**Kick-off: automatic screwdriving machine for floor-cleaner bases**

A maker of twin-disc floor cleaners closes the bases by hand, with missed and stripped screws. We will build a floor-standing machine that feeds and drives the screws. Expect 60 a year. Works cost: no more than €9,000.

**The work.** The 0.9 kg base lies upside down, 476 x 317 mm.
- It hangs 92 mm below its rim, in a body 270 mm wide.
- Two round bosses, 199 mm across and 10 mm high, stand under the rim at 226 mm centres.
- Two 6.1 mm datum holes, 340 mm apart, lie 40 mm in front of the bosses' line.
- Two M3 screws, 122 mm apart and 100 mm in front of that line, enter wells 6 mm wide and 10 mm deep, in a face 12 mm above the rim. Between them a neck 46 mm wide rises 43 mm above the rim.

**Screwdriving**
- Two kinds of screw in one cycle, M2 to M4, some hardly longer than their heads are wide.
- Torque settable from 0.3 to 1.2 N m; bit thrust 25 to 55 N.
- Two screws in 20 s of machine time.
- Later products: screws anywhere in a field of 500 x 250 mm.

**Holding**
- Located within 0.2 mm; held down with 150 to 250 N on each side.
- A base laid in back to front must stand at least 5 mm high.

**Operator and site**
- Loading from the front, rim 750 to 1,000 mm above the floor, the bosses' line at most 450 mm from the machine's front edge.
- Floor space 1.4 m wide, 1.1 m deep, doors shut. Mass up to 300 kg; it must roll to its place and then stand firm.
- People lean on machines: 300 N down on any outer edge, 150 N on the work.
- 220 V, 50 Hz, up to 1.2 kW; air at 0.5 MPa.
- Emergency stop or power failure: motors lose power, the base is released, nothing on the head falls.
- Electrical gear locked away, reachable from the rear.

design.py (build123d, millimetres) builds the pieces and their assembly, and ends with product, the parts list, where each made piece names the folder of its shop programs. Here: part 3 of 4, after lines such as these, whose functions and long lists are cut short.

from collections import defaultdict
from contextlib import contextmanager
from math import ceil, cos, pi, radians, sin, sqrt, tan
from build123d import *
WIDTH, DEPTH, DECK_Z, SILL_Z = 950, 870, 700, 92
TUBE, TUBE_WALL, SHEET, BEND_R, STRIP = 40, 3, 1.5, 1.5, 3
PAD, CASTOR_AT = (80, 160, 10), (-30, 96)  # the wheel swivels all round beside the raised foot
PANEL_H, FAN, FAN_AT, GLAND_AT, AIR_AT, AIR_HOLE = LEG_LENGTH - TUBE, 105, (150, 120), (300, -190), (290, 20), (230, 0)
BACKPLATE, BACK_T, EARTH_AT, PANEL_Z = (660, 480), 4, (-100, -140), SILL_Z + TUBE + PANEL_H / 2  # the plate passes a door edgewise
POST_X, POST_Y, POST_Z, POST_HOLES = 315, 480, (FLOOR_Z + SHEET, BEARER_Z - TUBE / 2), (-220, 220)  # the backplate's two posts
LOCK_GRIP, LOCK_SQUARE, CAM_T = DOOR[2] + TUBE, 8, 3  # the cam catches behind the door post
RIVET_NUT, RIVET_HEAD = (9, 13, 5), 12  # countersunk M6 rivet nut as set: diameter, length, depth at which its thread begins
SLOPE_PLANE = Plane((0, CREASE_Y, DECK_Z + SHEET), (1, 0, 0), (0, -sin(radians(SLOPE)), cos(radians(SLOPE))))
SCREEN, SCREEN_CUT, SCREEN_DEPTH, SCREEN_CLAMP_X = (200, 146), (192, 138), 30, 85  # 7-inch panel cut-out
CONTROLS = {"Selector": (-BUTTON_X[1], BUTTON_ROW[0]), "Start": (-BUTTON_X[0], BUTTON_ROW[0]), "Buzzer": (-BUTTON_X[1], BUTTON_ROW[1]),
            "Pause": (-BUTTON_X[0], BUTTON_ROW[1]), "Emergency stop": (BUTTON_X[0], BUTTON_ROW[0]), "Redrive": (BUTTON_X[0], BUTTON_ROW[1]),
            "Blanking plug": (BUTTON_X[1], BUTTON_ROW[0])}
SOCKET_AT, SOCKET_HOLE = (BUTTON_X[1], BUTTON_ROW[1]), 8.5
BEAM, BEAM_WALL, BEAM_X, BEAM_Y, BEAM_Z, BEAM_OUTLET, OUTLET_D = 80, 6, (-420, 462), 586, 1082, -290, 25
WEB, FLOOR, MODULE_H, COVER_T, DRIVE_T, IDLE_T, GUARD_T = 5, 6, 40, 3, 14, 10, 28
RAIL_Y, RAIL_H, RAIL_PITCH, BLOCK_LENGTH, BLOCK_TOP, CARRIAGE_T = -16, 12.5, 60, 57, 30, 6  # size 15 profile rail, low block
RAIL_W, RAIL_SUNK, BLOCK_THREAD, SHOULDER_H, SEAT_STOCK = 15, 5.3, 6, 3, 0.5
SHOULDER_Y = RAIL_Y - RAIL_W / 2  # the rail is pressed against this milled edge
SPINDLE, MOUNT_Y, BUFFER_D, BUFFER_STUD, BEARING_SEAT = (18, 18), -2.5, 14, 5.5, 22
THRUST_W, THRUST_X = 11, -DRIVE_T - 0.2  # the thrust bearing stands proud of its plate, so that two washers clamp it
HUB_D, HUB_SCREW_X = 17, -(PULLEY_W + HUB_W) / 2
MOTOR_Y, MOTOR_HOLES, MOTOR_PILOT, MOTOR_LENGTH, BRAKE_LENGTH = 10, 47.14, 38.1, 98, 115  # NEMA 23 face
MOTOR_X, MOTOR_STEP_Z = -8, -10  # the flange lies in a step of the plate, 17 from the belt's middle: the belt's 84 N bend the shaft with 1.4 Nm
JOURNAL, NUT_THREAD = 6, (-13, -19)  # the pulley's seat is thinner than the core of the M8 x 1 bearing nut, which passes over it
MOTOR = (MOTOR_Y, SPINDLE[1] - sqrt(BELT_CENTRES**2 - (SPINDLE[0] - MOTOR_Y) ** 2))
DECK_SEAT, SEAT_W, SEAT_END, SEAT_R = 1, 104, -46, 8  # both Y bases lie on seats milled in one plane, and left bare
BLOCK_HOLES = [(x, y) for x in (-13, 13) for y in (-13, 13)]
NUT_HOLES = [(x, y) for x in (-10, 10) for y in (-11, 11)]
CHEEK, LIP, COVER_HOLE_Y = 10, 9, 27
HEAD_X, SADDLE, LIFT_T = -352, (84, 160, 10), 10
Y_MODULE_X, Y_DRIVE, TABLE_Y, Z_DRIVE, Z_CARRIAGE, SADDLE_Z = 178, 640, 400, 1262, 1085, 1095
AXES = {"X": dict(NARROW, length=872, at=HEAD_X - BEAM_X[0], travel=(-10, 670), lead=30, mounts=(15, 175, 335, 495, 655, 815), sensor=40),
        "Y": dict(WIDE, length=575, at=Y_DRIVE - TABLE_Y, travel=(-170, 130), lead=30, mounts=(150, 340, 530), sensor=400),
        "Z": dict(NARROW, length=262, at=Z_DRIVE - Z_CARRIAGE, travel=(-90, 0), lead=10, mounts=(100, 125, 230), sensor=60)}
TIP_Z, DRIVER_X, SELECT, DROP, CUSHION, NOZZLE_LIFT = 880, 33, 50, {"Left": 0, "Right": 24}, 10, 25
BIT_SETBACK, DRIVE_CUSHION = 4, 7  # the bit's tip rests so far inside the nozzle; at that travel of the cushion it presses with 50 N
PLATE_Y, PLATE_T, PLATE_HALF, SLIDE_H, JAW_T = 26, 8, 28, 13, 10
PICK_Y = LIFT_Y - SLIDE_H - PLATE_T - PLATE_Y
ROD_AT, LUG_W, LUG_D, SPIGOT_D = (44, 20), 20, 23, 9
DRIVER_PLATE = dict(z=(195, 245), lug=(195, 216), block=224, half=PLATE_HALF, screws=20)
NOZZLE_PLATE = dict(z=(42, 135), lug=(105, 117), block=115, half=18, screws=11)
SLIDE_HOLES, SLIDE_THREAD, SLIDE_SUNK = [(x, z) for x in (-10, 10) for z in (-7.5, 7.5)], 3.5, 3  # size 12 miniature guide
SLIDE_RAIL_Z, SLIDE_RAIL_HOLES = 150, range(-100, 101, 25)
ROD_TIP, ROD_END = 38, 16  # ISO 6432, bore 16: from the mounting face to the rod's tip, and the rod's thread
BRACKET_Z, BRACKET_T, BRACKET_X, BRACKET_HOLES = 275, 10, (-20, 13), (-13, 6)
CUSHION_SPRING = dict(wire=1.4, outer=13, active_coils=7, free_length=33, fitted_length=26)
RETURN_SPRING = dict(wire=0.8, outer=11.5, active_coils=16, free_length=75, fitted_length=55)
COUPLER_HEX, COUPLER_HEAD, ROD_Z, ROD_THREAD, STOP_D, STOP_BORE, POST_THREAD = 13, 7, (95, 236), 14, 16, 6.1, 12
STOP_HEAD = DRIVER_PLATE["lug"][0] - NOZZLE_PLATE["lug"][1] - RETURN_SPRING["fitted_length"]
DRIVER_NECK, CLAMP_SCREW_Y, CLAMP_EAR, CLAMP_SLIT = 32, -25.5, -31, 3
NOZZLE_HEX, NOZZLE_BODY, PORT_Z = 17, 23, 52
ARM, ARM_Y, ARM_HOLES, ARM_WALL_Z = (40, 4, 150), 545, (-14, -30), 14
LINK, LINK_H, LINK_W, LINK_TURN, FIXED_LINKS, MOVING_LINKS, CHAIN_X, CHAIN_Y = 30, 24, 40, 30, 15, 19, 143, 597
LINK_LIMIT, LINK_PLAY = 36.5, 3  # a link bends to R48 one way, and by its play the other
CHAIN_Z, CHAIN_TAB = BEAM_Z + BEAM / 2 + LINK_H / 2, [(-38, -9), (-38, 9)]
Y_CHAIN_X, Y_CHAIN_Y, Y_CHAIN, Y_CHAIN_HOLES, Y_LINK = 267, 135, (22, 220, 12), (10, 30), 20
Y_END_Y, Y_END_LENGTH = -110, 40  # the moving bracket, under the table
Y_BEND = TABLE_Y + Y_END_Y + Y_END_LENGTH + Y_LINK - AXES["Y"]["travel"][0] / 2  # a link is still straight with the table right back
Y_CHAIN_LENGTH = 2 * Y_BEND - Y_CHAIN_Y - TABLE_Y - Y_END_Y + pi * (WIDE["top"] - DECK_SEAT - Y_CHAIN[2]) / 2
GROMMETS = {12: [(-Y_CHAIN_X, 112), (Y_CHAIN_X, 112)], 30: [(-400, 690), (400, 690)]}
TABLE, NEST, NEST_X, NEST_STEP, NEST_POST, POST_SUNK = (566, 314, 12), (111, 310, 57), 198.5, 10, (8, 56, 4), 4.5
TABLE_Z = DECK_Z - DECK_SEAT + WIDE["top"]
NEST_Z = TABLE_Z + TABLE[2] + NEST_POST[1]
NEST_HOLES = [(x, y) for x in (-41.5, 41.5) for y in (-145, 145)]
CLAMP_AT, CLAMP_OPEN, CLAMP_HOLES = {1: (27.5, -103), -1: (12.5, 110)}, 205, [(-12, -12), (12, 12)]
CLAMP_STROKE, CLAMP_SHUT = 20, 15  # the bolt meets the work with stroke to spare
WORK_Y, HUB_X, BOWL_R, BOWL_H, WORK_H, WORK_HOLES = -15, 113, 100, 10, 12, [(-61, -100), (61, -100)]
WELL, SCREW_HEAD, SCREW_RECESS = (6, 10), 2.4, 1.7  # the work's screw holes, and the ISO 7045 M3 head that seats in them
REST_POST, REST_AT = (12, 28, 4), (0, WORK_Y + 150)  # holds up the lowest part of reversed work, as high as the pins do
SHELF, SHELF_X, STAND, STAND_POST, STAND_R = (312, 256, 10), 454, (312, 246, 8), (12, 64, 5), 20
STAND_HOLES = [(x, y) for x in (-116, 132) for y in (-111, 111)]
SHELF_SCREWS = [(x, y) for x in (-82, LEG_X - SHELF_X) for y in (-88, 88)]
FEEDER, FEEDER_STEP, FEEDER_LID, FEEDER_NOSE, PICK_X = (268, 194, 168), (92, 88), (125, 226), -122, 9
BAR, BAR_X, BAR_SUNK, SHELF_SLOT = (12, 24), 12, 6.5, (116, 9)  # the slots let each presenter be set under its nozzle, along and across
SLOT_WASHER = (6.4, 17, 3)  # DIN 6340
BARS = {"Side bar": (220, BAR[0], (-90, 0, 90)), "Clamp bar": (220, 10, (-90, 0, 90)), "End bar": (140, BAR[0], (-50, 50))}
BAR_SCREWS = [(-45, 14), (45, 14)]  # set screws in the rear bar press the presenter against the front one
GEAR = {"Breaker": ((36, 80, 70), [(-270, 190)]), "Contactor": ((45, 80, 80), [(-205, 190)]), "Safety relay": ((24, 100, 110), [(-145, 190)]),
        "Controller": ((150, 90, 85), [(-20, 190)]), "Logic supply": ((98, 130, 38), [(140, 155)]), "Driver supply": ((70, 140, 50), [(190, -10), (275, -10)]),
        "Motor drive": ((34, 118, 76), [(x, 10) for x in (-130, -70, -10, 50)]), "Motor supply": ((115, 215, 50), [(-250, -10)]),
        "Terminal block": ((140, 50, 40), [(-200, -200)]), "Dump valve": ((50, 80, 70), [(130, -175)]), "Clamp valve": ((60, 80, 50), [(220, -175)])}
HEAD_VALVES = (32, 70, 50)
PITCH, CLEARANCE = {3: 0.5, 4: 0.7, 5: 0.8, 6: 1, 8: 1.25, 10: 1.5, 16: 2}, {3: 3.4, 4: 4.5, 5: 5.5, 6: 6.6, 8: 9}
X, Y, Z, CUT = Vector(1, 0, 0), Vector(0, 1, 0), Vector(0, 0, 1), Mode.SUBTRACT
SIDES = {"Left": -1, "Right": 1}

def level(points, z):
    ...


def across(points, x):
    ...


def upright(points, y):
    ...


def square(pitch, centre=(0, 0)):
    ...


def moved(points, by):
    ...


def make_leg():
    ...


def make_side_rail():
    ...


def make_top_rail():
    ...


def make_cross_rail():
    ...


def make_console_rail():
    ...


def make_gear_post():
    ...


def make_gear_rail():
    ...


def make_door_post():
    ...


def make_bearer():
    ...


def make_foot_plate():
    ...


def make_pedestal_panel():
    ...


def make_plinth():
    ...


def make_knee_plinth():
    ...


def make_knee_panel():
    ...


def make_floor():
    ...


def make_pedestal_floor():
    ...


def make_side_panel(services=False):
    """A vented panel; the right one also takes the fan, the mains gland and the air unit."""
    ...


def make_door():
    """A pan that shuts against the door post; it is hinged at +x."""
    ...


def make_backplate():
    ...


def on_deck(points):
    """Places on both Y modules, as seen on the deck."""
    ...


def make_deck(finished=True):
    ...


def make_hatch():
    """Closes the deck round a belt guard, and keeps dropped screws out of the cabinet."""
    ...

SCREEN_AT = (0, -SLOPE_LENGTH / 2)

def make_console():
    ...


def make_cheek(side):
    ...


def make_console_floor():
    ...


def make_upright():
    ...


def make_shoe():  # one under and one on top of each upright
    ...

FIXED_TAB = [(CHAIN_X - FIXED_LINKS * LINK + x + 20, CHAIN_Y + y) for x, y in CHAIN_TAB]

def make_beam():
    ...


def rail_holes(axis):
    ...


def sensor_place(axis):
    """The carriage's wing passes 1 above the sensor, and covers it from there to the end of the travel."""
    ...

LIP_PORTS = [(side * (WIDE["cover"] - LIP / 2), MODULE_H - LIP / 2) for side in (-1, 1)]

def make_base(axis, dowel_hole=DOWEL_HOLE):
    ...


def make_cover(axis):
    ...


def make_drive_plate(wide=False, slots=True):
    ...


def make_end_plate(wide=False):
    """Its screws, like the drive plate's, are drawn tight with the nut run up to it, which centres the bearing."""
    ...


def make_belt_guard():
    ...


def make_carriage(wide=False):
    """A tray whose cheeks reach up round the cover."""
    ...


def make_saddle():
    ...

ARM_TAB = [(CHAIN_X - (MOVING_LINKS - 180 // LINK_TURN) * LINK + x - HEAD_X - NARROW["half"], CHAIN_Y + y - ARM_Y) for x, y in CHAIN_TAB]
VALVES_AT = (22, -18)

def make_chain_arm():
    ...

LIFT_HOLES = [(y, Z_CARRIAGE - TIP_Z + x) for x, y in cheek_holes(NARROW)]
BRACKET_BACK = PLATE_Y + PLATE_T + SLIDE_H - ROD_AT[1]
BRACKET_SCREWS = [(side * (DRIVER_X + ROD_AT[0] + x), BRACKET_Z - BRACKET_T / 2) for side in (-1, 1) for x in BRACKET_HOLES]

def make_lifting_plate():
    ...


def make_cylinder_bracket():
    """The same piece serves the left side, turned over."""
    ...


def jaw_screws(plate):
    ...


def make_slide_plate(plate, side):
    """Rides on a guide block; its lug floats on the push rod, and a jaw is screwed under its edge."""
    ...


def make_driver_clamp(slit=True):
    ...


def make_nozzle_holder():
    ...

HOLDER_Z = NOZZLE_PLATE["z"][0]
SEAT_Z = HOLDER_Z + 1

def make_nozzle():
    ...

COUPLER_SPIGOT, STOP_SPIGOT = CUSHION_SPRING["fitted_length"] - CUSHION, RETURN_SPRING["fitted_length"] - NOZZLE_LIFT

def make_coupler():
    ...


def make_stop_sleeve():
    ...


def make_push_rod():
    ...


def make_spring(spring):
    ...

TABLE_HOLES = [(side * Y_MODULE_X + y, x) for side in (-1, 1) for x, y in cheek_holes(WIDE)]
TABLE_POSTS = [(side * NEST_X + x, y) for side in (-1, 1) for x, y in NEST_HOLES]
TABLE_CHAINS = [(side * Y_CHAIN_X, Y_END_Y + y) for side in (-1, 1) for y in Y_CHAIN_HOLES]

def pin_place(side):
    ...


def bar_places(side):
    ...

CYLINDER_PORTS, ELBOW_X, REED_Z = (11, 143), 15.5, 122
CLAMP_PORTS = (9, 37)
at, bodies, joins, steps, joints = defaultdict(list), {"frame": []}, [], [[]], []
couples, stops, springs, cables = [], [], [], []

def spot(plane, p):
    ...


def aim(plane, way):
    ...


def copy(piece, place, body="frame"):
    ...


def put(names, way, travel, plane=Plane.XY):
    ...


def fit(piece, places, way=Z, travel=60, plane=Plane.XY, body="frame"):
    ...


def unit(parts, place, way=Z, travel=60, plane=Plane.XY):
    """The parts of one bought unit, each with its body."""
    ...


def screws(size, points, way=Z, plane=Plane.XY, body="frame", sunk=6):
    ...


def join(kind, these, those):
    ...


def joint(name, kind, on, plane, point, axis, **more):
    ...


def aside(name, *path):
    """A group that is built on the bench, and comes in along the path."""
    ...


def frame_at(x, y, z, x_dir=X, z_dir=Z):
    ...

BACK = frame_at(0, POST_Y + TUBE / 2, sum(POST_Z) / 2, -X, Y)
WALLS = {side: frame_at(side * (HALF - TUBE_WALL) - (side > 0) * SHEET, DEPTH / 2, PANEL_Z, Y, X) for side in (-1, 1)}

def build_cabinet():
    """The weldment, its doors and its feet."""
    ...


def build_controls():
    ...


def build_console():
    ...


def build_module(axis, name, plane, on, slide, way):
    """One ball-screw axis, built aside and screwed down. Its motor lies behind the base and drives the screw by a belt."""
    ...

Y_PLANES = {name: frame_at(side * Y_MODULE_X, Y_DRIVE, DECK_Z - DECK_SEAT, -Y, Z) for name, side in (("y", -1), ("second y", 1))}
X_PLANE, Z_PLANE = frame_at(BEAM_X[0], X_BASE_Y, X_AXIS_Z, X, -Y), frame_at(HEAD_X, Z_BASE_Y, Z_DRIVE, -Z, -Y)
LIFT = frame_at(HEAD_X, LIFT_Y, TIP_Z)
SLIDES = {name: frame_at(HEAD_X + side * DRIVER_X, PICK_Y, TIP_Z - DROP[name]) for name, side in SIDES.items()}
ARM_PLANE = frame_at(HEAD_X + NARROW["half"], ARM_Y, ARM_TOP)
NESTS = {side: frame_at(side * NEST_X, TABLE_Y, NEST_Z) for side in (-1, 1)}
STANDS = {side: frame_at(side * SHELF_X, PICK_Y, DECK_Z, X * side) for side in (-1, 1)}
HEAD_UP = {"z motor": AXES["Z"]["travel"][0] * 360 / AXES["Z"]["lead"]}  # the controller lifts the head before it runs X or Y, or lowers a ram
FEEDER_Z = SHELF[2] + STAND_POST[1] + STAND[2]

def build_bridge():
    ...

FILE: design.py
def build_head():
    with aside("lifting plate", Y * -30):
        fit("Lifting plate", [(0, 0, 0)], plane=LIFT, body="z")
        brackets = [Pos(side * (DRIVER_X + ROD_AT[0]), -BRACKET_BACK, BRACKET_Z - BRACKET_T / 2) * Rot(Y=90 - 90 * side) for side in (-1, 1)]
        fit("Cylinder bracket", brackets, -Y, plane=LIFT, body="z")
        screws("Cap screw M5x20", upright(BRACKET_SCREWS, LIFT_T), Y, LIFT, "z")
    screws("Cap screw with thread lock M5x16", upright(LIFT_HOLES, 5.5), -Y, LIFT, "z")
    for name, side in SIDES.items():
        plane, rod_x, rod_y = SLIDES[name], side * ROD_AT[0], ROD_AT[1]
        ram, driver, nozzle, bit = (f"{name.lower()} {part}" for part in ("ram", "driver", "nozzle", "bit"))
        face, plates, lugs = PLATE_Y + PLATE_T + SLIDE_H, {driver: DRIVER_PLATE, nozzle: NOZZLE_PLATE}, {}
        fit("Slide rail", [(side * DRIVER_X, 0, SLIDE_RAIL_Z)], -Y, 20, LIFT, "z")
        screws("Cap screw M3x10", [(side * DRIVER_X, -3.5, SLIDE_RAIL_Z + z) for z in SLIDE_RAIL_HOLES[::2]], -Y, LIFT, "z")
        put([copy("Slide block", spot(plane, (0, face, plate["block"])), body) for body, plate in plates.items()], Z, 200)
        on_rod = lambda z: Vector(rod_x, rod_y, z)
        low, high, top = NOZZLE_PLATE["lug"], DRIVER_PLATE["lug"], BRACKET_Z + DROP[name]
        seat, collar = high[1] + CUSHION_SPRING["fitted_length"], high[0] - STOP_HEAD
        cylinder = copy("Cylinder", spot(plane, Pos(on_rod(top)) * Rot(Z=90 - 90 * side)), "z")
        actuator = put([cylinder, copy("Piston rod", spot(plane, on_rod(BRACKET_Z)), ram), copy("Cylinder switch", at["Cylinder"][-1], "z")], Z, 70)[:2]
        fit("Cylinder nut", [on_rod(top - BRACKET_T - 5)], -Z, 70, plane, "z")
        fit("Jam nut", [on_rod(seat + COUPLER_HEAD)], -Z, 30, plane, ram)
        lugs["Coupler"], = fit("Coupler", [on_rod(seat)], -Z, 30, plane, ram)
        cushion, = fit("Cushion spring", [on_rod(high[1])], -Z, 30, plane, ram)
        for (body, plate), piece, jaw in zip(plates.items(), ("driver plate", "nozzle plate"), ("Driver clamp", "Nozzle holder")):
            with aside(body, Y * -30):
                lugs[body], = fit(f"{name} {piece}", [(0, 0, 0)], plane=plane, body=body)
                lugs[jaw], = fit(jaw, [(0, 0, plate["z"][0])], -Z, plane=plane, body=body)
                screws("Cap screw M4x20", level(jaw_screws(plate), plate["z"][0] - JAW_T), -Z, plane, body)
                if body == nozzle:
                    fit("Nozzle", [Rot(Z=90 - 90 * side)], plane=plane, body=body)
                    fit("Nozzle nut", [(0, 0, HOLDER_Z - JAW_T - 5)], -Z, 35, plane, body)
                    fit("Hose fitting", [Pos(side * NOZZLE_HEX / 2, 0, PORT_Z) * Rot(Y=90 * side)], X * side, 20, plane, body)
            screws("Cap screw with thread lock M3x8", [(x, PLATE_Y + SLIDE_SUNK, plate["block"] + z) for x, z in SLIDE_HOLES], -Y, plane, body)
        with aside(f"{ram} sleeve", Y * -30):
            lugs["Stop sleeve"], = fit("Stop sleeve", [on_rod(collar)], plane=plane, body=ram)
            coil, = fit("Return spring", [on_rod(low[1])], -Z, plane=plane, body=ram)
        for spring, body, foot, head in ((cushion, driver, high[1], seat), (coil, nozzle, low[1], collar)):
            springs.append({"copy": spring, "from": [body, plane.from_local_coords(on_rod(foot))], "to": [ram, plane.from_local_coords(on_rod(head))]})
        fit("Push rod with thread lock", [on_rod(ROD_Z[0])], -Z, 150, plane, ram)
        screws("Set screw with thread lock M5x5", [(rod_x, rod_y - STOP_D / 2, collar + STOP_HEAD / 2)], -Y, plane, ram)
        nut, = fit("Rod nut", [Pos(on_rod(low[0])) * Rot(X=180)], -Z, 15, plane, ram)
        parts = unit({"Driver": driver, "Driver nose": driver, "Driver lever": driver, "Bit": bit}, (0, 0, DRIVER_PLATE["z"][0]), Z, 220, plane)
        screws("Cap screw M4x20", [(11, CLAMP_SCREW_Y, DRIVER_PLATE["z"][0] - JAW_T / 2)], X, plane, driver)
        joins.append([lugs["Driver clamp"], parts[1], "clamp"])
        joint(ram, "slide", "z", plane, on_rod(BRACKET_Z), -Z, range=[-DROP[name], SELECT - DROP[name]], after=HEAD_UP, holds_by=actuator)
        # Both plates run on the lifting plate's ball rail; their travel is given against the ram, which carries them by its springs
        joint(driver, "slide", ram, plane, on_rod(high[0]), Z, range=[0, CUSHION])
        joint(nozzle, "slide", ram, plane, on_rod(low[0]), Z, range=[0, NOZZLE_LIFT])
        joint(bit, "hinge", driver, plane, (0, 0, DRIVER_PLATE["z"][0] - 45), -Z)
        for body, end, keeper in ((driver, 0, lugs["Stop sleeve"]), (driver, CUSHION, lugs["Coupler"]), (nozzle, 0, nut), (nozzle, NOZZLE_LIFT, lugs["Stop sleeve"])):
            stops.append({"joint": body, "at": end, "between": [lugs[body], keeper]})


def link_angles(x):
    """The slant of each moving link when the head has run x: the bend rolls on at half the head's speed."""
    return [min(max((k + 0.5 - x / LINK / 2) * LINK_TURN, 0), 180) for k in range(MOVING_LINKS)]


def link_bends(x):
    return [b - a for a, b in zip([0] + link_angles(x), link_angles(x))]


def build_chains():
    pivot, body = Vector(CHAIN_X, CHAIN_Y, CHAIN_Z), "frame"
    fit("Chain run", [pivot], Y)
    screws("Lock-washer screw M4x8", level(FIXED_TAB, CHAIN_Z - LINK_H / 2 + 2))
    for k, (angle, bend) in enumerate(zip(link_angles(0), link_bends(0))):
        steps[-1].append({"put": [copy("Chain link", Pos(pivot) * Rot(Y=-angle), f"link {k}")], "in_place": "opened"})  # the links snap onto each other's pins
        joint(f"link {k}", "hinge", body, Plane.XY, pivot, -Y, range=[-bend - (LINK_PLAY if k else 0), LINK_LIMIT - bend], limp=True)
        pivot, body = pivot + Vector(cos(radians(angle)), 0, sin(radians(angle))) * LINK, f"link {k}"
    steps[-1].append({"put": [copy("Chain end", Pos(pivot), "x")], "in_place": "opened"})
    screws("Lock-washer screw M4x8", level(ARM_TAB, 2), plane=ARM_PLANE, body="x")
    return [{"between": [body, "x"], "at": pivot, "axis": Y}]


def build_fixture():
    table, nests = frame_at(0, TABLE_Y, TABLE_Z), []
    fit("Y chain", [(x, Y_CHAIN_Y, DECK_Z) for x in (-Y_CHAIN_X, Y_CHAIN_X)])
    screws("Button screw M4x10", [(x, Y_CHAIN_Y + y, DECK_Z + 2) for x in (-Y_CHAIN_X, Y_CHAIN_X) for y in Y_CHAIN_HOLES])
    with aside("table", Z * 30):
        fit("Table", [(0, 0, 0)], plane=table, body="y")
        fit("Nest post", level(TABLE_POSTS, TABLE[2]), plane=table, body="y")
        fit("Rest post", level([REST_AT], TABLE[2]), plane=table, body="y")
        screws("Cap screw M4x16", level(TABLE_POSTS + [REST_AT], POST_SUNK), -Z, table, "y")
        fit("Y chain end", [Pos(x, Y_END_Y) * Rot(Y=180) for x in (-Y_CHAIN_X, Y_CHAIN_X)], -Z, plane=table, body="y")
        screws("Button screw with thread lock M4x8", level(TABLE_CHAINS, -2), -Z, table, "y")
    screws("Cap screw with thread lock M5x16", level(TABLE_HOLES, TABLE[2] - 5.5), plane=table, body="y")
    for plane in Y_PLANES.values():  # the covers slide in and out under the table, over their end plates
        length = AXES["Y"]["length"]
        steps[-1].append({"put": [copy("Y cover", plane.location)], "path": [Z * (LIP + 0.5), Y * -length]})
        screws("Button screw M3x20", across(LIP_PORTS, -DRIVE_T), -X, plane)
        screws("Button screw M3x20", across(LIP_PORTS, length + IDLE_T), X, plane)
    for name, side in SIDES.items():
        plane, clamp, base = NESTS[side], f"{name.lower()} clamp", Pos(*CLAMP_AT[side], NEST_STEP)
        with aside(f"{name} nest", Z * 20):
            nests += fit(f"{name} nest", [(0, 0, 0)], plane=plane, body="y")
            arm = [copy(piece, spot(plane, base * Rot(Z=CLAMP_OPEN)), clamp) for piece in ("Clamp rod", "Clamp arm", "Clamp bolt")]
            put([copy(piece, spot(plane, base * Rot(Z=90 - 90 * side)), "y") for piece in ("Swing clamp", "Clamp switch")] + arm, Z, 60)
            join("press", fit("Round pin" if side < 0 else "Flattened pin", [pin_place(side)], Z, 20, plane, "y"), nests[-1:])
            screws("Cap screw M5x20", moved(CLAMP_HOLES, CLAMP_AT[side]), -Z, plane, "y")
        screws("Cap screw M4x20", level(NEST_HOLES, NEST_STEP), plane=plane, body="y", sunk=NEST[2])
        joint(clamp, "turn-slide", "y", plane, base.position, -Z, range={"slide": [0, CLAMP_STROKE], "turn": sorted([0, 90 * side])}, holds_by="load")
    return nests


def build_stands():
    for side, plane in STANDS.items():
        with aside(f"shelf {side}", Z * 3, X * 200 * side):  # where deck and top rail aren't flush, shim leaves go under its screws on the lower one
            fit("Shelf", [(0, 0, 0)], plane=plane)
            fit("Stand post", level(STAND_HOLES, SHELF[2]), plane=plane)
            screws("Button screw M5x16", level(STAND_HOLES, 4), -Z, plane)
        fit("Slot washer M6", level(SHELF_SCREWS, SHELF[2]), plane=plane)
        screws("Cap screw M6x20", level(SHELF_SCREWS[:2], SHELF[2] + SLOT_WASHER[2]), plane=plane)
        screws("Cap screw M6x25", level(SHELF_SCREWS[2:], SHELF[2] + SLOT_WASHER[2]), plane=plane)
        with aside(f"stand {side}", Z * 3, X * 320 * side):
            plate = fit("Stand plate", [(0, 0, FEEDER_Z - STAND[2])], plane=plane)
            for bar, place in bar_places(side).items():
                size, sunk = ("Cap screw M4x30", 0) if bar == "Clamp bar" else ("Cap screw M4x25", BAR_SUNK)
                fit(bar, [Pos(Z=FEEDER_Z) * place], plane=plane)
                screws(size, [(place * Pos(x, 0, FEEDER_Z + BAR[1] - sunk)).position for x in BARS[bar][2]], plane=plane)
        screws("Button screw M5x16", level(STAND_HOLES, FEEDER_Z), plane=plane)
        case = unit(dict.fromkeys(("Presenter", "Presenter lid", "Presenter switch", "Presenter track"), "frame"), (FEEDER_NOSE, 0, FEEDER_Z), X, 290, plane)
        join("rests", case[:1], plate)
        screws("Set screw with thread lock M5x12", moved(upright(BAR_SCREWS, side * (FEEDER[1] / 2 + 12)), (BAR_X, 0, FEEDER_Z)), Y * side, plane)


def cord(d, colour, *through):
    """Each stop: a body, a frame, and a point and a direction in that frame."""
    finish = colour + (" plastic" if colour == "blue" else " rubber")
    cables.append({"d": d, "finish": finish, "through": [[body, plane.from_local_coords(p), aim(plane, way).normalized()] for body, plane, p, way in through]})


def terminal(name, way, number=0, y=0):
    size, places = GEAR[name]
    return "frame", BACK, (places[number][0], places[number][1] + y, BACK_T + size[2]), Z * way

def run_cables():
    room, wall = Plane.XY, WALLS[1]
    fixed = lambda p, way: ("frame", room, p, Vector(way))
    (left_x, hole_y), (right_x, _) = GROMMETS[30]
    down = lambda x, y: [fixed((x, y, DECK_Z + 5), -Z), fixed((x, y, DECK_Z - 30), -Z)]
    behind_beam = lambda u, v: [fixed((left_x + u, BEAM_Y + 75 + v, 960), -Z), *down(left_x + u, hole_y + v)]

    # The head's cables and its two air tubes run side by side through the chain, and down behind the beam
    def through_chain(y, z):
        links = [(f"link {k}", Plane(place), (LINK / 2, y, z), -X) for k, place in enumerate(at["Chain link"])][::-1]
        tail = CHAIN_X - FIXED_LINKS * LINK
        return [("x", Plane(at["Chain end"][0]), (-40, y, -z), X), *links, *[fixed((x, CHAIN_Y + y, CHAIN_Z + z), -X) for x in (CHAIN_X - LINK, tail)],
                fixed((tail - 60, CHAIN_Y + 50 + y, CHAIN_Z - 10 + z), (-1, 1, -1)), *behind_beam(y, z)]

    valves = lambda y, way: ("x", ARM_PLANE, (VALVES_AT[0], VALVES_AT[1] + y, HEAD_VALVES[2]), Z * way)
    over_arm = lambda y: ("x", ARM_PLANE, (-12, CHAIN_Y - ARM_Y + y, 60), -Z)
    cord(7, "black", ("x", Z_PLANE, (MOTOR_X + BRAKE_LENGTH - 12, MOTOR[0], MOTOR[1] - 28.5), -Z), ("x", ARM_PLANE, (-30, 55, -20), Z), *through_chain(8, -3), terminal("Motor drive", -1, 3, -30))
    x, y, z = sensor_place("Z")
    cord(4, "black", ("x", Z_PLANE, (x - 20, y - 5, z), -X), ("x", Z_PLANE, (-10, y - 8, z - 30), -Z), ("x", Z_PLANE, (-10, y + 5, -90), Y), *through_chain(4.5, 7), terminal("Controller", -1, y=-35))
    cord(5, "black", valves(28, 1), over_arm(-8), *through_chain(-8, 4), terminal("Controller", -1, y=-35))
    cord(6, "blue", valves(20, 1), over_arm(0), *through_chain(0, 4), terminal("Clamp valve", -1, y=-30))
    cord(6, "blue", valves(12, 1), over_arm(8), *through_chain(9, 4), terminal("Dump valve", -1, y=-32))  # the ejectors' air, from the tee ahead of the dump valve
    for number, (name, side) in enumerate(SIDES.items()):
        plane, n, rod = SLIDES[name], name.lower(), side * (DRIVER_X + ROD_AT[0])
        crown = lambda x, z: ("z", LIFT, (x, 45, z), Y)
        cord(8, "black", (f"{n} driver", plane, (0, 0, DRIVER_PLATE["z"][0] + 222), Z), ("z", LIFT, (10 + 6 * side, -10, 495), Vector(-side, 2, 3)), crown(12 + 6 * side, 520),
             over_arm(4 * side - 4), *through_chain(4 * side - 4, -3), terminal("Driver supply", -1, number, -30))
        barrel, (lower, upper) = Plane(at["Cylinder"][number]), CYLINDER_PORTS
        cord(4, "black", ("z", barrel, (ELBOW_X, 13, upper), Y), ("z", barrel, (ELBOW_X + 18, 24, 100), -Z), ("z", barrel, (ELBOW_X, 13, lower), -Y))  # the check valve's pilot tube
        cord(3, "black", ("z", barrel, (-12, 0, REED_Z + 11), Z), crown(14 + 12 * side, 505), over_arm(-12), *through_chain(-12, 2 * side), terminal("Controller", -1, y=-35))
        for port, bow in zip(CYLINDER_PORTS, (28, 16)):
            cord(6, "black", ("z", LIFT, (rod + ELBOW_X * side, -BRACKET_BACK, BRACKET_Z + port + 15), Z), ("z", LIFT, (rod + side * bow, -5, 380 + port / 2 + 25 * side), Z),
                 crown(35 + 25 * side, 470 + port / 5), valves(-18 + 4 * side, -1))
        bends = [((58, 15, 85), Z)] if side > 0 else [((-34, 0, 68), Vector(-1, 0, 2)), ((-60, 12, 95), Z)]  # the left hose rises beside its presenter
        cord(6, "black", *[(f"{n} nozzle", plane, p, way) for p, way in [((side * (NOZZLE_HEX / 2 + 16), 0, PORT_Z), X * side), *bends]],
             ("z", LIFT, (side * 94, 12, 200), Z), ("z", LIFT, (side * 94, 20, 380), Z), crown(25 + 25 * side, 490), valves(4 * side, -1))

    # Mains, control gear, console, and the motors, sensors and presenters on the deck
    steps[-1].append({"put": [copy("Mains plug", Pos(380, DEPTH + 120, 0))], "from": Z, "travel": 40})
    cord(9, "black", fixed((380, DEPTH + 120, 15), -Y), fixed((540, 880, 60), (0, -1, 1)), ("frame", wall, (*GLAND_AT, 26), -Z), ("frame", wall, (*GLAND_AT, -12), -Z),
         terminal("Breaker", -1, y=24))
    cord(3, "yellow", ("frame", wall, (*GLAND_AT, -10), -Z), terminal("Terminal block", -1, y=-12))  # the mains cord's earth core goes straight to the earth terminals
    stud = "frame", BACK, (*EARTH_AT, BACK_T + 4), -Z
    inward = lambda side: [fixed((side * 380, 20, 610), Y), fixed((side * 380, POST_Y + 60, 600), Y)]
    cord(3, "yellow", terminal("Terminal block", 1), stud)
    cord(3, "yellow", ("frame", SLOPE_PLANE, (*SOCKET_AT, -14), -Z), *inward(1), stud)
    for tab, body in zip(at["Earth tab"], ("left door", "right door", "frame", "frame", "frame")):  # doors, cabinet, deck and console are each earthed
        cord(3, "yellow", (body, Plane(tab), (0, 0, 10), Z), *(inward(1) if tab.position.Y < 0 else []), terminal("Terminal block", -1, y=-12))
    # The emergency stop opens the safety relay. That drops the contactor and the drives' enable, lets the dump valve exhaust clamps and rams,
    # tells the controller and takes the 24 V off its valve outputs. The relay closes again only when Start is pressed.
    for source, loads in (("Breaker", ["Terminal block", "Contactor", "Logic supply"]), ("Contactor", ["Motor supply", "Driver supply"]), ("Motor supply", ["Motor drive"]),
                          ("Safety relay", ["Contactor", "Motor drive", "Dump valve", "Controller"]),
                          ("Dump valve", ["Controller"]),  # its pressure switch
                          ("Controller", ["Motor drive", "Driver supply", "Clamp valve"])):
        for load in loads:
            for number in range(len(GEAR[load][1])):
                cord(6, "grey", terminal(source, 1, y=-20 + 4 * number), terminal(load, -1, number, {"Controller": 12, "Safety relay": 0}.get(source, 24)))
    cord(5, "grey", terminal("Logic supply", 1, y=-40), ("frame", wall, (FAN_AT[0] + 60, FAN_AT[1] + 45, -12), -X))
    wired = {"Selector": ["Logic supply", "Controller", "Safety relay"], "Emergency stop": ["Safety relay"], "Start": ["Controller", "Safety relay"]}  # the selector switches their 24 V
    for name, (x, y) in [*CONTROLS.items()][:-1] + [("Touchscreen", SCREEN_AT)]:
        for gear in wired.get(name, ["Controller"]):
            cord(5, "grey", ("frame", SLOPE_PLANE, (x, y, -45 if x else -SCREEN_DEPTH), -Z), *inward(1 if x > 0 else -1), terminal(gear, -1, y=30))
    for number, plane in enumerate(Y_PLANES.values()):
        cord(7, "black", ("frame", plane, (MOTOR_X + MOTOR_LENGTH, *MOTOR), X), ("frame", plane, (MOTOR_X + MOTOR_LENGTH + 24, MOTOR[0], MOTOR[1] - 30), -Z),
             terminal("Motor drive", -1, number, -30))
        x, y, z = sensor_place("Y")
        cord(4, "black", ("frame", plane, (x - 20, y - 5, z), -X), ("frame", plane, (100, y - 5, 4), -X), ("frame", plane, (-60, y - 5, 4), -X),
             *down((left_x, right_x)[number] + 6 - 12 * number, hole_y), terminal("Controller", -1, y=-35))
    cord(7, "black", ("frame", X_PLANE, (MOTOR_X + MOTOR_LENGTH, *MOTOR), X), fixed((BEAM_OUTLET, BEAM_Y + BEAM / 2, BEAM_Z), Y), *behind_beam(0, 9), terminal("Motor drive", -1, 2, -30))
    x, y, z = sensor_place("X")
    cord(4, "black", ("frame", X_PLANE, (x - 20, y - 5, z), -X), ("frame", X_PLANE, (12, y - 20, z - 10), -Z), fixed((-370, BEAM_Y, 1005), Y), *behind_beam(-5, 9), terminal("Controller", -1, y=-35))
    for side, plane in STANDS.items():
        cord(5, "black", ("frame", plane, (FEEDER_NOSE + FEEDER[0], -40 * side, FEEDER_Z + 25), X), fixed((side * 615, PICK_Y + 90, 800), Y),
             *down(side * right_x, hole_y - 7), terminal("Controller", -1, y=-35))

    # Air: from the filter regulator through the dump valve to the manifold of the clamps' valve, which also feeds the head's rams; two tubes and the switch's lead to each clamp
    cord(8, "blue", ("frame", wall, (AIR_AT[0] - 36, AIR_AT[1], SHEET + 28), -X), ("frame", wall, (*AIR_HOLE, 0), -Z), terminal("Dump valve", -1, y=-32))
    cord(8, "blue", terminal("Dump valve", 1, y=30), terminal("Clamp valve", -1, y=-20))
    for (side, plane), body in zip(NESTS.items(), map(Plane, at["Swing clamp"])):
        (x, y), chain_x, bracket, top = CLAMP_AT[side], side * Y_CHAIN_X, TABLE_Y + Y_END_Y, TABLE_Z - Y_CHAIN[2] / 2
        loop = [("y", room, (chain_x, bracket + Y_END_LENGTH, top), Y), ("y", room, (chain_x, Y_BEND, top), Y),
                *[fixed((chain_x, v, DECK_Z + Y_CHAIN[2] / 2), -Y) for v in (Y_BEND, Y_CHAIN_Y + Y_CHAIN[1])]]
        cord(Y_CHAIN[2], "black", *loop)
        for d, colour, start, way, lane, end in ((4, "blue", (25, -12, CLAMP_PORTS[0]), -Y, -3, "Clamp valve"), (4, "blue", (25, -12, CLAMP_PORTS[1]), -Y, 3, "Clamp valve"),
                                                 (2.5, "black", (20, 10.5, 34), Z, 0, "Controller")):
            past = (x + 46 + lane, y - 18, NEST_STEP) if side > 0 else (x - 38, y + lane, NEST_STEP - 5)
            cord(d, colour, ("y", body, start, way), ("y", plane, past, -Z), ("y", plane, (side * 45, -138, -32), Vector(-side, -1, -1)),
                 ("y", room, (side * (TABLE[0] / 2 + 4), bracket - 25 + lane, TABLE_Z + 6), -Z), ("y", room, (chain_x + lane, bracket, top), Y), *loop,
                 fixed((chain_x + lane, Y_CHAIN_Y, DECK_Z + 7), -Y), *down(chain_x + lane / 2, GROMMETS[12][0][1]),
                 fixed((side * 380, 260, 580), Y), inward(side)[1], terminal(end, -1, y=20 + lane))


def cycle():
    show, head = [], [0]

    def move(seconds, z=None, **more):
        show.append({"move": {**{k.replace("_", " "): v for k, v in more.items()}, **({} if z is None else {"z motor": -z * 360 / AXES["Z"]["lead"]})}, "seconds": seconds})

    def traverse(x):
        start, count = head[-1], ceil(abs(x - head[-1]) / LINK / 2)
        for k in range(1, count + 1):
            head.append(start + (x - start) * k / count)
            middle = round((head[-1] + head[-2]) / 4 / LINK)
            free = middle + 2, middle + 4, MOVING_LINKS - 1
            links = {f"link {i}": b - a for i, (a, b) in enumerate(zip(link_bends(0), link_bends(head[-1]))) if i not in free}
            show.append({"move": {"x motor": head[-1] * 360 / AXES["X"]["lead"], **links}, "seconds": 0.08, "steady": True})

    clamps = lambda on: {f"{n.lower()} clamp.{k}": v * on for n, side in SIDES.items() for k, v in (("turn", 90 * side), ("slide", CLAMP_SHUT))}
    top, contact = -AXES["Z"]["travel"][0] - 2, NEST_Z + NEST[2] + WORK_H + SELECT - TIP_Z
    pick = DECK_Z + FEEDER_Z + FEEDER_STEP[1] + 8 + SELECT - TIP_Z  # the nozzle's mouth comes down over the screw's head
    reach = BIT_SETBACK + WELL[1] - SCREW_HEAD + SCREW_RECESS  # the nozzle stays on the work while the bit goes on until the screw is seated
    move(0.2, power=90, start=4)
    move(0.4, top, start=0, right_ram=-DROP["Right"], y_motor=(TABLE_Y + WORK_Y + WORK_HOLES[0][1] - PICK_Y) * 360 / AXES["Y"]["lead"], **clamps(1))
    for (name, side), hole in zip(SIDES.items(), WORK_HOLES[::-1]):  # each takes the far hole, so that the idle nozzle stands clear of the work's neck
        n, home = name.lower(), HEAD_X + side * DRIVER_X
        traverse(side * (SHELF_X + FEEDER_NOSE + PICK_X) - home)
        move(0.3, pick, **{f"{n} ram": SELECT - DROP[name], f"{n} bit": 360})
        move(0.2, top, **{f"{n} ram": -DROP[name]})
        traverse(hole[0] - home)
        move(0.3, contact, **{f"{n} ram": SELECT - DROP[name]})
        move(0.4, contact - reach, **{f"{n} nozzle": reach, f"{n} bit": 1800})
        move(0.2, contact - reach - DRIVE_CUSHION, **{f"{n} nozzle": reach + DRIVE_CUSHION, f"{n} driver": DRIVE_CUSHION})
        move(0.1, contact, **{f"{n} nozzle": 0, f"{n} driver": 0})
        move(0.2, top, **{f"{n} ram": -DROP[name]})
    move(0.6, y_motor=(AXES["Y"]["travel"][1] - 2) * 360 / AXES["Y"]["lead"], **clamps(0))
    return show


def build():
    build_cabinet()
    build_controls()
    for name, plane in Y_PLANES.items():
        build_module("Y", name, plane, "frame", "y", Z * 120)
    build_console()
    nests = build_fixture()
    build_bridge()
    loops = build_chains()
    build_head()
    build_stands()
    work = frame_at(0, TABLE_Y + WORK_Y, NEST_Z + NEST[2])
    parts = [copy(piece, work.location, "y") for piece in ("Work shell", "Work sole")] + [copy("Work hub cap", spot(work, (x, 0, 32)), "y") for x in (-HUB_X, HUB_X)]
    join("rests", put(parts, Z, 100)[:1], nests)
    run_cables()
    return loops


# ---------------------------------------------------------------- what each piece is
def copies(places, piece):
    return [place * piece for place in places]


def made(material, finish, names):
    return {name: {"folder": name.split(" with ")[0].lower().replace(" ", "_"), "material": material, "finish": finish} for name in names.split(", ")}


def bought(what, material, finishes, grams=None, **more):
    """One unit as it is sold, with the finish of each of its parts; its threads and mass are listed with the first."""
    parts = {name: {"bought": what, "material": material, "finish": finish} for name, finish in finishes.items()}
    next(iter(parts.values())).update(more, **({"grams": grams} if grams else {}))
    return parts


def threads(d, depth, points, way=Z, male=False, pitch=None):
    return [{"male": male, "d": d, "pitch": pitch or PITCH[d], "from": Vector(p), "to": Vector(p) - way * depth} for p in points]

def list_pieces():
    white, steel, black, origin = "#e6e8e0 paint", "steel", "black plastic", [(0, 0, 0)]
    barrel, flange = threads(22, 14, origin, male=True, pitch=1), threads(4, 5, across(square(MOTOR_HOLES), 0), -X)
    pieces = {
        **made("mild steel S235", white, "Leg, Side rail, Top rail, Cross rail, Console rail, Gear post, Gear rail, Door post, Bearer, Foot plate, Deck"),
        **made("steel DC01", white, "Pedestal panel, Pedestal floor, Plinth, Knee panel, Knee plinth, Floor, Side panel, Service panel, Door, "
                                    "Console, Console floor, Left cheek, Right cheek, Hatch"),
        **made("galvanised steel DX51D", "zinc steel", "Backplate"),
        **made("aluminium 6063-T6", "aluminium", "Upright, Beam, X base, Y base, Z base, X cover, Y cover, Z cover, Chain arm"),
        **made("aluminium 6061-T6", "aluminium", "Shoe, Narrow drive plate, Wide drive plate, Narrow end plate, Wide end plate, Narrow carriage, Wide carriage, "
               "Belt guard, Saddle, Lifting plate, Cylinder bracket, Left driver plate, Right driver plate, Left nozzle plate, Right nozzle plate, "
               "Driver clamp, Nozzle holder, Table, Shelf, Stand plate, Side bar, Clamp bar, End bar"),
        **made("stainless steel 303", "stainless steel", "Nozzle, Coupler, Stop sleeve, Push rod with thread lock, Nest post, Rest post, Stand post"),
        **made("stainless steel 304", "stainless steel", "Cushion spring, Return spring"),
        **made("phenolic laminate", "#b0552a plastic", "Left nest, Right nest"),
        **bought("tube plug 40 x 40", "HDPE", {"Tube plug": "white plastic"}, 8),
        **bought("tube plug 80 x 80", "HDPE", {"Beam plug": "light grey plastic"}, 30),
        **bought("levelling foot M16, 90 base", steel, {"Foot": "chrome", "Foot sole": "#e0a020 rubber"}, 420, threads=threads(16, 74, [(0, 0, 120)], male=True)),
        **bought("swivel machine castor 50, 150 kg, M10 stem", steel, {"Castor": "blackened steel", "Castor wheel": black}, 200, threads=threads(10, PAD[2], [(0, 0, PAD[2])], male=True)),
        **bought("weld-on hinge 50", steel, {"Hinge pin": white, "Hinge socket": white}),
        **bought("quarter-turn lock 22, long housing, slotted insert", "zinc", {"Lock body": "chrome", "Lock spindle": "chrome"}, threads=threads(22, LOCK_GRIP - 1, origin, male=True, pitch=1.5)),
        **bought("lock nut M22 x 1.5, 27 across flats", steel, {"Lock nut": "zinc steel"}, threads=threads(22, 5, origin, -Z, pitch=1.5)),
        **bought("flat cam for a quarter-turn lock, 8 square", steel, {"Lock cam": "zinc steel"}),
        **bought("screw and lock washer assembly M6 x 12, ISO 10644", steel, {"Lock-washer screw M6x12": "zinc steel"}, threads=threads(6, 10.5, origin, male=True)),
        **bought("screw and lock washer assembly M4 x 8, ISO 10644", steel, {"Lock-washer screw M4x8": "zinc steel"}, threads=threads(4, 7, origin, male=True)),
        **bought("earthing screw M6 x 20 with toothed lock washer", steel, {"Earth stud with lock washer M6x20": "zinc steel"}, threads=threads(6, 18.5, origin, male=True)),
        **bought("countersunk rivet nut M6", steel, {"Rivet nut": "zinc steel"}, threads=threads(6, RIVET_NUT[1] - RIVET_NUT[2], [(0, 0, -RIVET_NUT[2])])),
        **bought("pack of slotted machinery shims 35 x 30, slot 9, leaves 0.05 to 3", "stainless steel", {"Deck shim": "stainless steel"}),
        **bought("weld-on earthing tab 6.3", steel, {"Earth tab": steel}),
        **bought("top-hat rail 35 x 7.5", steel, {"Top-hat rail": "zinc steel"}),
        **bought("washer ISO 7093 M4", steel, {"Large washer M4": "zinc steel"}),
        **bought("heavy washer DIN 6340 M6", "hardened steel", {"Slot washer M6": "blackened steel"}),
        **bought("cylinder nose nut M16 x 1.5", steel, {"Cylinder nut": "zinc steel"}, threads=threads(16, 5, origin, -Z, pitch=1.5)),
        **bought("circuit breaker with earth leakage trip, 2 poles, 230 V 10 A", "PC V0", {"Breaker": "white plastic"}, 200),
        **bought("contactor 230 V 12 A, 24 V coil", "PC V0", {"Contactor": "grey plastic"}, 350),
        **bought("safety relay 24 V, two channels, manual reset", "PC V0", {"Safety relay": "yellow plastic"}, 200),
        **bought("PLC with four pulse axes, 24 V 10 W", "PC V0", {"Controller": "grey plastic"}, 600),
        **bought("enclosed power supply 230 V to 24 V 150 W", "aluminium", {"Logic supply": "aluminium"}, 450),
        **bought("enclosed power supply 230 V to 48 V 600 W", "aluminium", {"Motor supply": "aluminium"}, 1100),
        **bought("screwdriver controller 230 V to 32 V 80 W", "ABS V0", {"Driver supply": black}, 500),
        **bought("closed-loop stepper drive 48 V 4 A", "aluminium", {"Motor drive": "black paint"}, 280),
        **bought("shrouded terminal block 230 V 16 A, with earth terminals", "PA6 V0", {"Terminal block": "grey plastic"}, 200),
        **bought("3/2 soft-start and exhaust solenoid valve 24 V, normally closed, with inlet tee, pressure switch and silencer", "aluminium", {"Dump valve": "aluminium"}, 400),
        **bought("5/2 solenoid valve 24 V on a manifold", "aluminium", {"Clamp valve": "aluminium"}, 250),
        **bought("valve island 24 V with two 5/2 solenoid valves, and two vacuum ejectors with switches, normally open valves and their own air inlet", "aluminium", {"Head valves": "black paint"}, 300),
        **bought("filter fan 120, 24 V 4 W", "PBT-GF30 V0", {"Fan": black}, 180, threads=threads(4, 10, square(FAN))),
        **bought("filter regulator with gauge, G1/4", "aluminium", {"Air unit": "grey paint"}, 350, threads=threads(4, 10, [(-12, 0), (12, 0)], -Z)),
        **bought("cable gland M20 x 1.5", "PA6", {"Mains gland": black}, threads=threads(20, 10, origin, male=True, pitch=1.5)),
        **bought("gland nut M20 x 1.5", "PA6", {"Gland nut": black}, threads=threads(20, 5, origin, -Z, pitch=1.5)),
        **bought("earthed mains plug 230 V 10 A", "PVC", {"Mains plug": black}, 50),
        **bought("grommet 12", "rubber", {"Small grommet": "black rubber"}),
        **bought("grommet 25", "rubber", {"Beam grommet": "black rubber"}),
        **bought("grommet 30", "rubber", {"Grommet": "black rubber"}),
        **bought("touchscreen 7 inch, 24 V 8 W", "ABS V0", {"Touchscreen": "#3a3a3c plastic", "Screen glass": "#8d9294 plastic"}, 600,
                 threads=threads(4, 10, [(x, 0, -SCREEN_DEPTH) for x in (-SCREEN_CLAMP_X, SCREEN_CLAMP_X)], -Z)),
        **bought("panel clamp for the touchscreen", "PA6", {"Screen clamp": black}),
        **bought("push button 22, green, 24 V", "PC", {"Start switch": "chrome", "Start button": "#109060 plastic"}, threads=barrel),
        **bought("push button 22, red, 24 V", "PC", {"Pause switch": "chrome", "Pause button": "#c01828 plastic"}, threads=barrel),
        **bought("push button 22, yellow, 24 V", "PC", {"Redrive switch": "chrome", "Redrive button": "#e0a010 plastic"}, threads=barrel),
        **bought("latching emergency stop 22, 24 V", "PC", {"Emergency stop switch": "chrome", "Emergency stop button": "#d02030 plastic"}, threads=barrel),
        **bought("selector switch 22 with detents, 24 V", "PC", {"Selector switch": "chrome", "Selector knob": black}, threads=barrel),
        **bought("flashing buzzer 22, 24 V", "PC", {"Buzzer": "#802028 plastic"}, threads=barrel),
        **bought("blanking plug 22", "PC", {"Blanking plug": "#e2e4dc plastic"}, threads=barrel),
        **bought("ring nut M22 x 1", "PA6", {"Switch nut": black}, threads=threads(22, 5, origin, -Z, pitch=1)),
        **bought("wrist-strap socket 4 mm", "brass", {"Earthing socket": "brass"}, threads=threads(8, 14, origin, male=True, pitch=1)),
        **bought("profile rail guide, size 15", "hardened steel", {"Guide block": steel, "X rail": steel, "Y rail": steel, "Z rail": steel},
                 threads=threads(4, BLOCK_THREAD, level(BLOCK_HOLES, BLOCK_TOP))),
        **bought("miniature rail guide, size 12", "hardened steel", {"Slide block": steel, "Slide rail": steel}, threads=threads(3, SLIDE_THREAD, upright(SLIDE_HOLES, -SLIDE_H), -Y)),
        **bought("double-row angular ball bearing 30/8", "hardened steel", {"Thrust bearing outer ring": steel, "Thrust bearing inner ring": steel}),
        **bought("closed-loop stepper motor NEMA 23, flange tapped M4, rear cable outlet, shaft 8 x 30 for 100 N radial at 15 mm, 48 V 2 Nm", "aluminium",
                 {"Motor": "black paint", "Motor shaft": steel}, 1200, threads=flange),
        **bought("closed-loop stepper motor NEMA 23 with spring-applied brake, flange tapped M4, shaft 8 x 30 for 100 N radial at 15 mm, 48 V 1 Nm", "aluminium",
                 {"Brake motor": "black paint", "Brake motor shaft": steel}, 1300, threads=flange),
        **bought("timing pulley 5M, 30 teeth, with hub, bore 8", "aluminium", {"Pulley": "aluminium"}, threads=threads(4, 4.5, [(HUB_SCREW_X, -HUB_D / 2, 0)], -Y)),
        **bought("timing pulley 5M, 30 teeth, with hub, bore 6", "aluminium", {"Screw pulley": "aluminium"}, threads=threads(4, 5.5, [(HUB_SCREW_X, -HUB_D / 2, 0)], -Y)),
        **bought("timing belt 5M-270-9", "rubber", {"Belt": "black rubber"}),
        **bought("stop pin 14 x 18, urethane on a steel core, M5 stud", steel, {"Buffer": "black rubber"}, threads=threads(5, BUFFER_STUD, origin, male=True)),
        **bought("inductive proximity sensor 24 V", "PBT-GF30", {"Home sensor": black}),
        **bought("air cylinder 16 x 50, through rod with stroke sleeve, flow regulators, one pilot check valve, reed switch 24 V", "stainless steel",
                 {"Cylinder": "stainless steel", "Piston rod": "chrome", "Cylinder switch": black}, 130, threads=threads(16, 16, origin, male=True, pitch=1.5)),
        **bought("push-in fitting M5, 6 mm tube", "brass", {"Hose fitting": "chrome"}, threads=threads(5, 4, origin, male=True)),
        **bought("electric screwdriver 32 V 55 W, 0.2 to 1.5 Nm, 1000 rpm, with clutch and 4 mm bit", "ABS",
                 {"Driver": "#f08a1c plastic", "Driver nose": black, "Driver lever": black, "Bit": steel}, 550),
        **bought("cable chain 18 x 30, R48", "PA6", dict.fromkeys(("Chain run", "Chain link", "Chain end"), black)),
        **bought(f"cable chain 8 x 15, R15, {ceil(Y_CHAIN_LENGTH / Y_LINK) * Y_LINK} long over its end brackets", "PA6", {"Y chain": black, "Y chain end": black}),
        **bought("pneumatic swing clamp, bore 25, stroke 20, with arm and reed switch 24 V", "aluminium",
                 {"Swing clamp": "aluminium", "Clamp rod": "chrome", "Clamp arm": "blackened steel", "Clamp bolt": "zinc steel", "Clamp switch": black}, 220, threads=threads(5, 12, CLAMP_HOLES, -Z)),
        **bought("locating pin DIN 6321 B, 6 x 7", "hardened steel", {"Round pin": steel}),
        **bought("locating pin DIN 6321 C, 6 x 7", "hardened steel", {"Flattened pin": steel}),
        **bought("rotary screw presenter M2 to M4, 24 V 15 W", steel,
                 {"Presenter": "#dcdccf paint", "Presenter lid": "#4a3324 plastic", "Presenter switch": black, "Presenter track": "stainless steel"}, 5000),
        **bought("the work: base of a floor cleaner", "ABS", {"Work shell": "#d5d7cf plastic", "Work sole": "#5c5c5e plastic", "Work hub cap": "#2088b0 plastic"}, 900),
        **{name: {"bought": size} for name, size in {
            "Foot nut": "ISO4032 M16", "Thin nut with thread lock M8": "ISO4035 M8x1", "Socket nut": "ISO4035 M8x1", "Nozzle nut": "ISO4035 M10x1",
            "Jam nut": "ISO4035 M6", "Rod nut": "ISO7040 M6", "Bearing outer ring": "BEARING 608", "Bearing inner ring": "BEARING 608",
            "Clinch nut": "CLINCH M6", "Dowel": "ISO2338 5x14", "Washer M4": "ISO7089 M4"}.items()}}
    for axis, s in AXES.items():
        pieces |= bought(f"ball screw 12 x {s['lead']} with block nut and machined ends, {s['length']} long", "hardened steel", {f"{axis} ball screw": steel, f"{axis} ball nut": steel},
                         threads=threads(12, s["length"] - 1, origin, -X, True, s["lead"]) + threads(8, NUT_THREAD[0] - NUT_THREAD[1], [(NUT_THREAD[0], 0, 0)], X, True, 1))
        pieces[f"{axis} ball nut"]["threads"] = threads(12, 40, [(20, 0, 0)], X, pitch=s["lead"]) + threads(4, 8, level(NUT_HOLES, BLOCK_TOP - SPINDLE[1]))
    for name in at:
        if standard := {"Cap screw": "ISO4762", "Button screw": "ISO7380", "Set screw": "ISO4026"}.get(" ".join(name.split()[:2])):
            pieces[name] = {"bought": f"{standard} {name.split()[-1]}", "finish": "blackened steel"}
        if name.startswith("Work"):
            pieces[name]["prop"] = True
    pieces["Lock spindle"]["threads"] = threads(6, 12, [(0, 0, 0.5 - LOCK_GRIP - CAM_T)], -Z)
    pieces["Nozzle"]["threads"] = threads(10, 16, [(0, 0, SEAT_Z - 3)], male=True, pitch=1)
    pieces["Nozzle holder"]["threads"] = threads(10, JAW_T, origin, pitch=1)
    pieces["Piston rod"]["threads"] = threads(6, ROD_END, [(0, 0, -ROD_TIP)], -Z, True)
    pieces["Push rod with thread lock"]["threads"] = threads(6, ROD_THREAD, origin, -Z, True) + threads(6, ROD_THREAD, [(0, 0, ROD_Z[1] - ROD_Z[0])], Z, True)
    pieces["Coupler"]["threads"] = threads(6, COUPLER_HEAD + COUPLER_SPIGOT, [(0, 0, COUPLER_HEAD)])
    return pieces


def ratings():
    """Motors in N mm; cylinders in N at 5 bar."""
    travel = lambda axis: AXES[axis]["travel"][1] - AXES[axis]["travel"][0]
    work = [{"drive": f"{axis.lower()} motor", "by": "motor", "out": axis.lower(), "travel": travel(axis), "newtons": newtons, "rated": rated}
            for axis, newtons, rated in (("X", 100, 2000), ("Y", 100, 2000), ("Z", 150, 1000))]
    work += [{"drive": f"{n.lower()} ram", "by": "fluid", "out": f"{n.lower()} ram", "travel": SELECT, "newtons": 50, "rated": 86} for n in SIDES]
    loads = [{"joint": "left bit", "newton_metres": 1.5}, {"on": "Driver clamp-1", "newtons": 50, "way": Z}, {"on": "Right nest-1", "newtons": 250, "way": -Z}]
    vacuum = [{"of": "air", "bar": 0.6, "in": plane.from_local_coords((0, 0, 3.3)), "out": plane.from_local_coords((side * (NOZZLE_HEX / 2 + 8), 0, PORT_Z)), "bore": 2}
              for plane, side in zip(SLIDES.values(), SIDES.values())]
    return {"volts": 220, "watts": 1000, "size": [2 * SHELF_X + SHELF[0], None, 1450], "grams": 240000, "work": work, "loads": loads, "flows": vacuum,
            "mates": [["Narrow drive plate-1", "NEMA 23"], ["Wide drive plate-1", "NEMA 23"]]}


def tolerances():
    held = lambda *features: {"general": "ISO 2768-mK", "features": [*features]}
    seat = lambda x: {"at": [x, *SPINDLE], "d": BEARING_SEAT, "size": "H7", "position": 0.05, "ra": 1.6}
    depth = {"at": [THRUST_X + THRUST_W, SPINDLE[0] + 10, SPINDLE[1]], "place": 0.05}
    faces = [5, RAIL_Y, FLOOR], [5, SHOULDER_Y, FLOOR + SHOULDER_H / 2]
    rail_seat = lambda axis: [{"at": face, "place": 0.03 if axis == "Y" else 0.05} for face in faces]  # the two Y rails must lie level with each other
    pattern = lambda axis, z, d, zone: [{"at": [x, y, z], "d": d, "position": zone} for x, y in rail_holes(axis)]
    return {**{f"{kind} drive plate": held(seat(5 - DRIVE_T), depth) for kind in ("Narrow", "Wide")}, **{f"{kind} end plate": held(seat(3)) for kind in ("Narrow", "Wide")},
            **{f"{axis} base": held(*rail_seat(axis), *pattern(axis, FLOOR / 2, 4, 0.2)) for axis in AXES},  # seat and holes are cut in one set-up
            "X rail": held(*pattern("X", FLOOR + 2, CLEARANCE[4], 0.3)),  # the long rail is ordered so
            "Deck": held(*[{"at": [x, y, -DECK_SEAT], "place": 0.05} for x, y in on_deck([(300, 20)])]), "together": [["Y base", "Deck"]]}


if __name__ == "__main__":
    loops = build()
    assembly = Compound(children=[
        *copies(at["Leg"], make_leg()),  # Leg
        *copies(at["Side rail"], make_side_rail()),  # Side rail
        *copies(at["Top rail"], make_top_rail()),  # Top rail
        *copies(at["Cross rail"], make_cross_rail()),  # Cross rail
        *copies(at["Console rail"], make_console_rail()),  # Console rail
        *copies(at["Gear post"], make_gear_post()),  # Gear post
        *copies(at["Gear rail"], make_gear_rail()),  # Gear rail
        *copies(at["Door post"], make_door_post()),  # Door post
        *copies(at["Bearer"], make_bearer()),  # Bearer
        *copies(at["Foot plate"], make_foot_plate()),  # Foot plate
        *copies(at["Deck"], make_deck()),  # Deck
        *copies(at["Hatch"], make_hatch()),  # Hatch
        *copies(at["Pedestal panel"], make_pedestal_panel()),  # Pedestal panel
        *copies(at["Pedestal floor"], make_pedestal_floor()),  # Pedestal floor
        *copies(at["Plinth"], make_plinth()),  # Plinth
        *copies(at["Knee panel"], make_knee_panel()),  # Knee panel
        *copies(at["Knee plinth"], make_knee_plinth()),  # Knee plinth
        *copies(at["Floor"], make_floor()),  # Floor
        *copies(at["Side panel"], make_side_panel()),  # Side panel
        *copies(at["Service panel"], make_side_panel(services=True)),  # Service panel
        *copies(at["Door"], make_door()),  # Door
        *copies(at["Backplate"], make_backplate()),  # Backplate
        *copies(at["Console"], make_console()),  # Console
        *copies(at["Console floor"], make_console_floor()),  # Console floor
        *copies(at["Left cheek"], make_cheek(-1)),  # Left cheek
        *copies(at["Right cheek"], make_cheek(1)),  # Right cheek
        *copies(at["Upright"], make_upright()),  # Upright
        *copies(at["Shoe"], make_shoe()),  # Shoe
        *copies(at["Beam"], make_beam()),  # Beam
        *copies(at["X base"], make_base("X")),  # X base
        *copies(at["Y base"], make_base("Y")),  # Y base
        *copies(at["Z base"], make_base("Z")),  # Z base
        *copies(at["X cover"], make_cover("X")),  # X cover
        *copies(at["Y cover"], make_cover("Y")),  # Y cover
        *copies(at["Z cover"], make_cover("Z")),  # Z cover
        *copies(at["Narrow drive plate"], make_drive_plate()),  # Narrow drive plate
        *copies(at["Wide drive plate"], make_drive_plate(wide=True)),  # Wide drive plate
        *copies(at["Narrow end plate"], make_end_plate()),  # Narrow end plate
        *copies(at["Wide end plate"], make_end_plate(wide=True)),  # Wide end plate
        *copies(at["Narrow carriage"], make_carriage()),  # Narrow carriage
        *copies(at["Wide carriage"], make_carriage(wide=True)),  # Wide carriage
        *copies(at["Belt guard"], make_belt_guard()),  # Belt guard
        *copies(at["Saddle"], make_saddle()),  # Saddle
        *copies(at["Chain arm"], make_chain_arm()),  # Chain arm
        *copies(at["Lifting plate"], make_lifting_plate()),  # Lifting plate
        *copies(at["Cylinder bracket"], make_cylinder_bracket()),  # Cylinder bracket
        *copies(at["Left driver plate"], make_slide_plate(DRIVER_PLATE, -1)),  # Left driver plate
        *copies(at["Right driver plate"], make_slide_plate(DRIVER_PLATE, 1)),  # Right driver plate
        *copies(at["Left nozzle plate"], make_slide_plate(NOZZLE_PLATE, -1)),  # Left nozzle plate
        *copies(at["Right nozzle plate"], make_slide_plate(NOZZLE_PLATE, 1)),  # Right nozzle plate
        *copies(at["Driver clamp"], make_driver_clamp()),  # Driver clamp
        *copies(at["Nozzle holder"], make_nozzle_holder()),  # Nozzle holder
        *copies(at["Nozzle"], make_nozzle()),  # Nozzle
        *copies(at["Coupler"], make_coupler()),  # Coupler
        *copies(at["Stop sleeve"], make_stop_sleeve()),  # Stop sleeve
        *copies(at["Push rod with thread lock"], make_push_rod()),  # Push rod with thread lock
        *copies(at["Cushion spring"], make_spring(CUSHION_SPRING)),  # Cushion spring
        *copies(at["Return spring"], make_spring(RETURN_SPRING)),  # Return spring
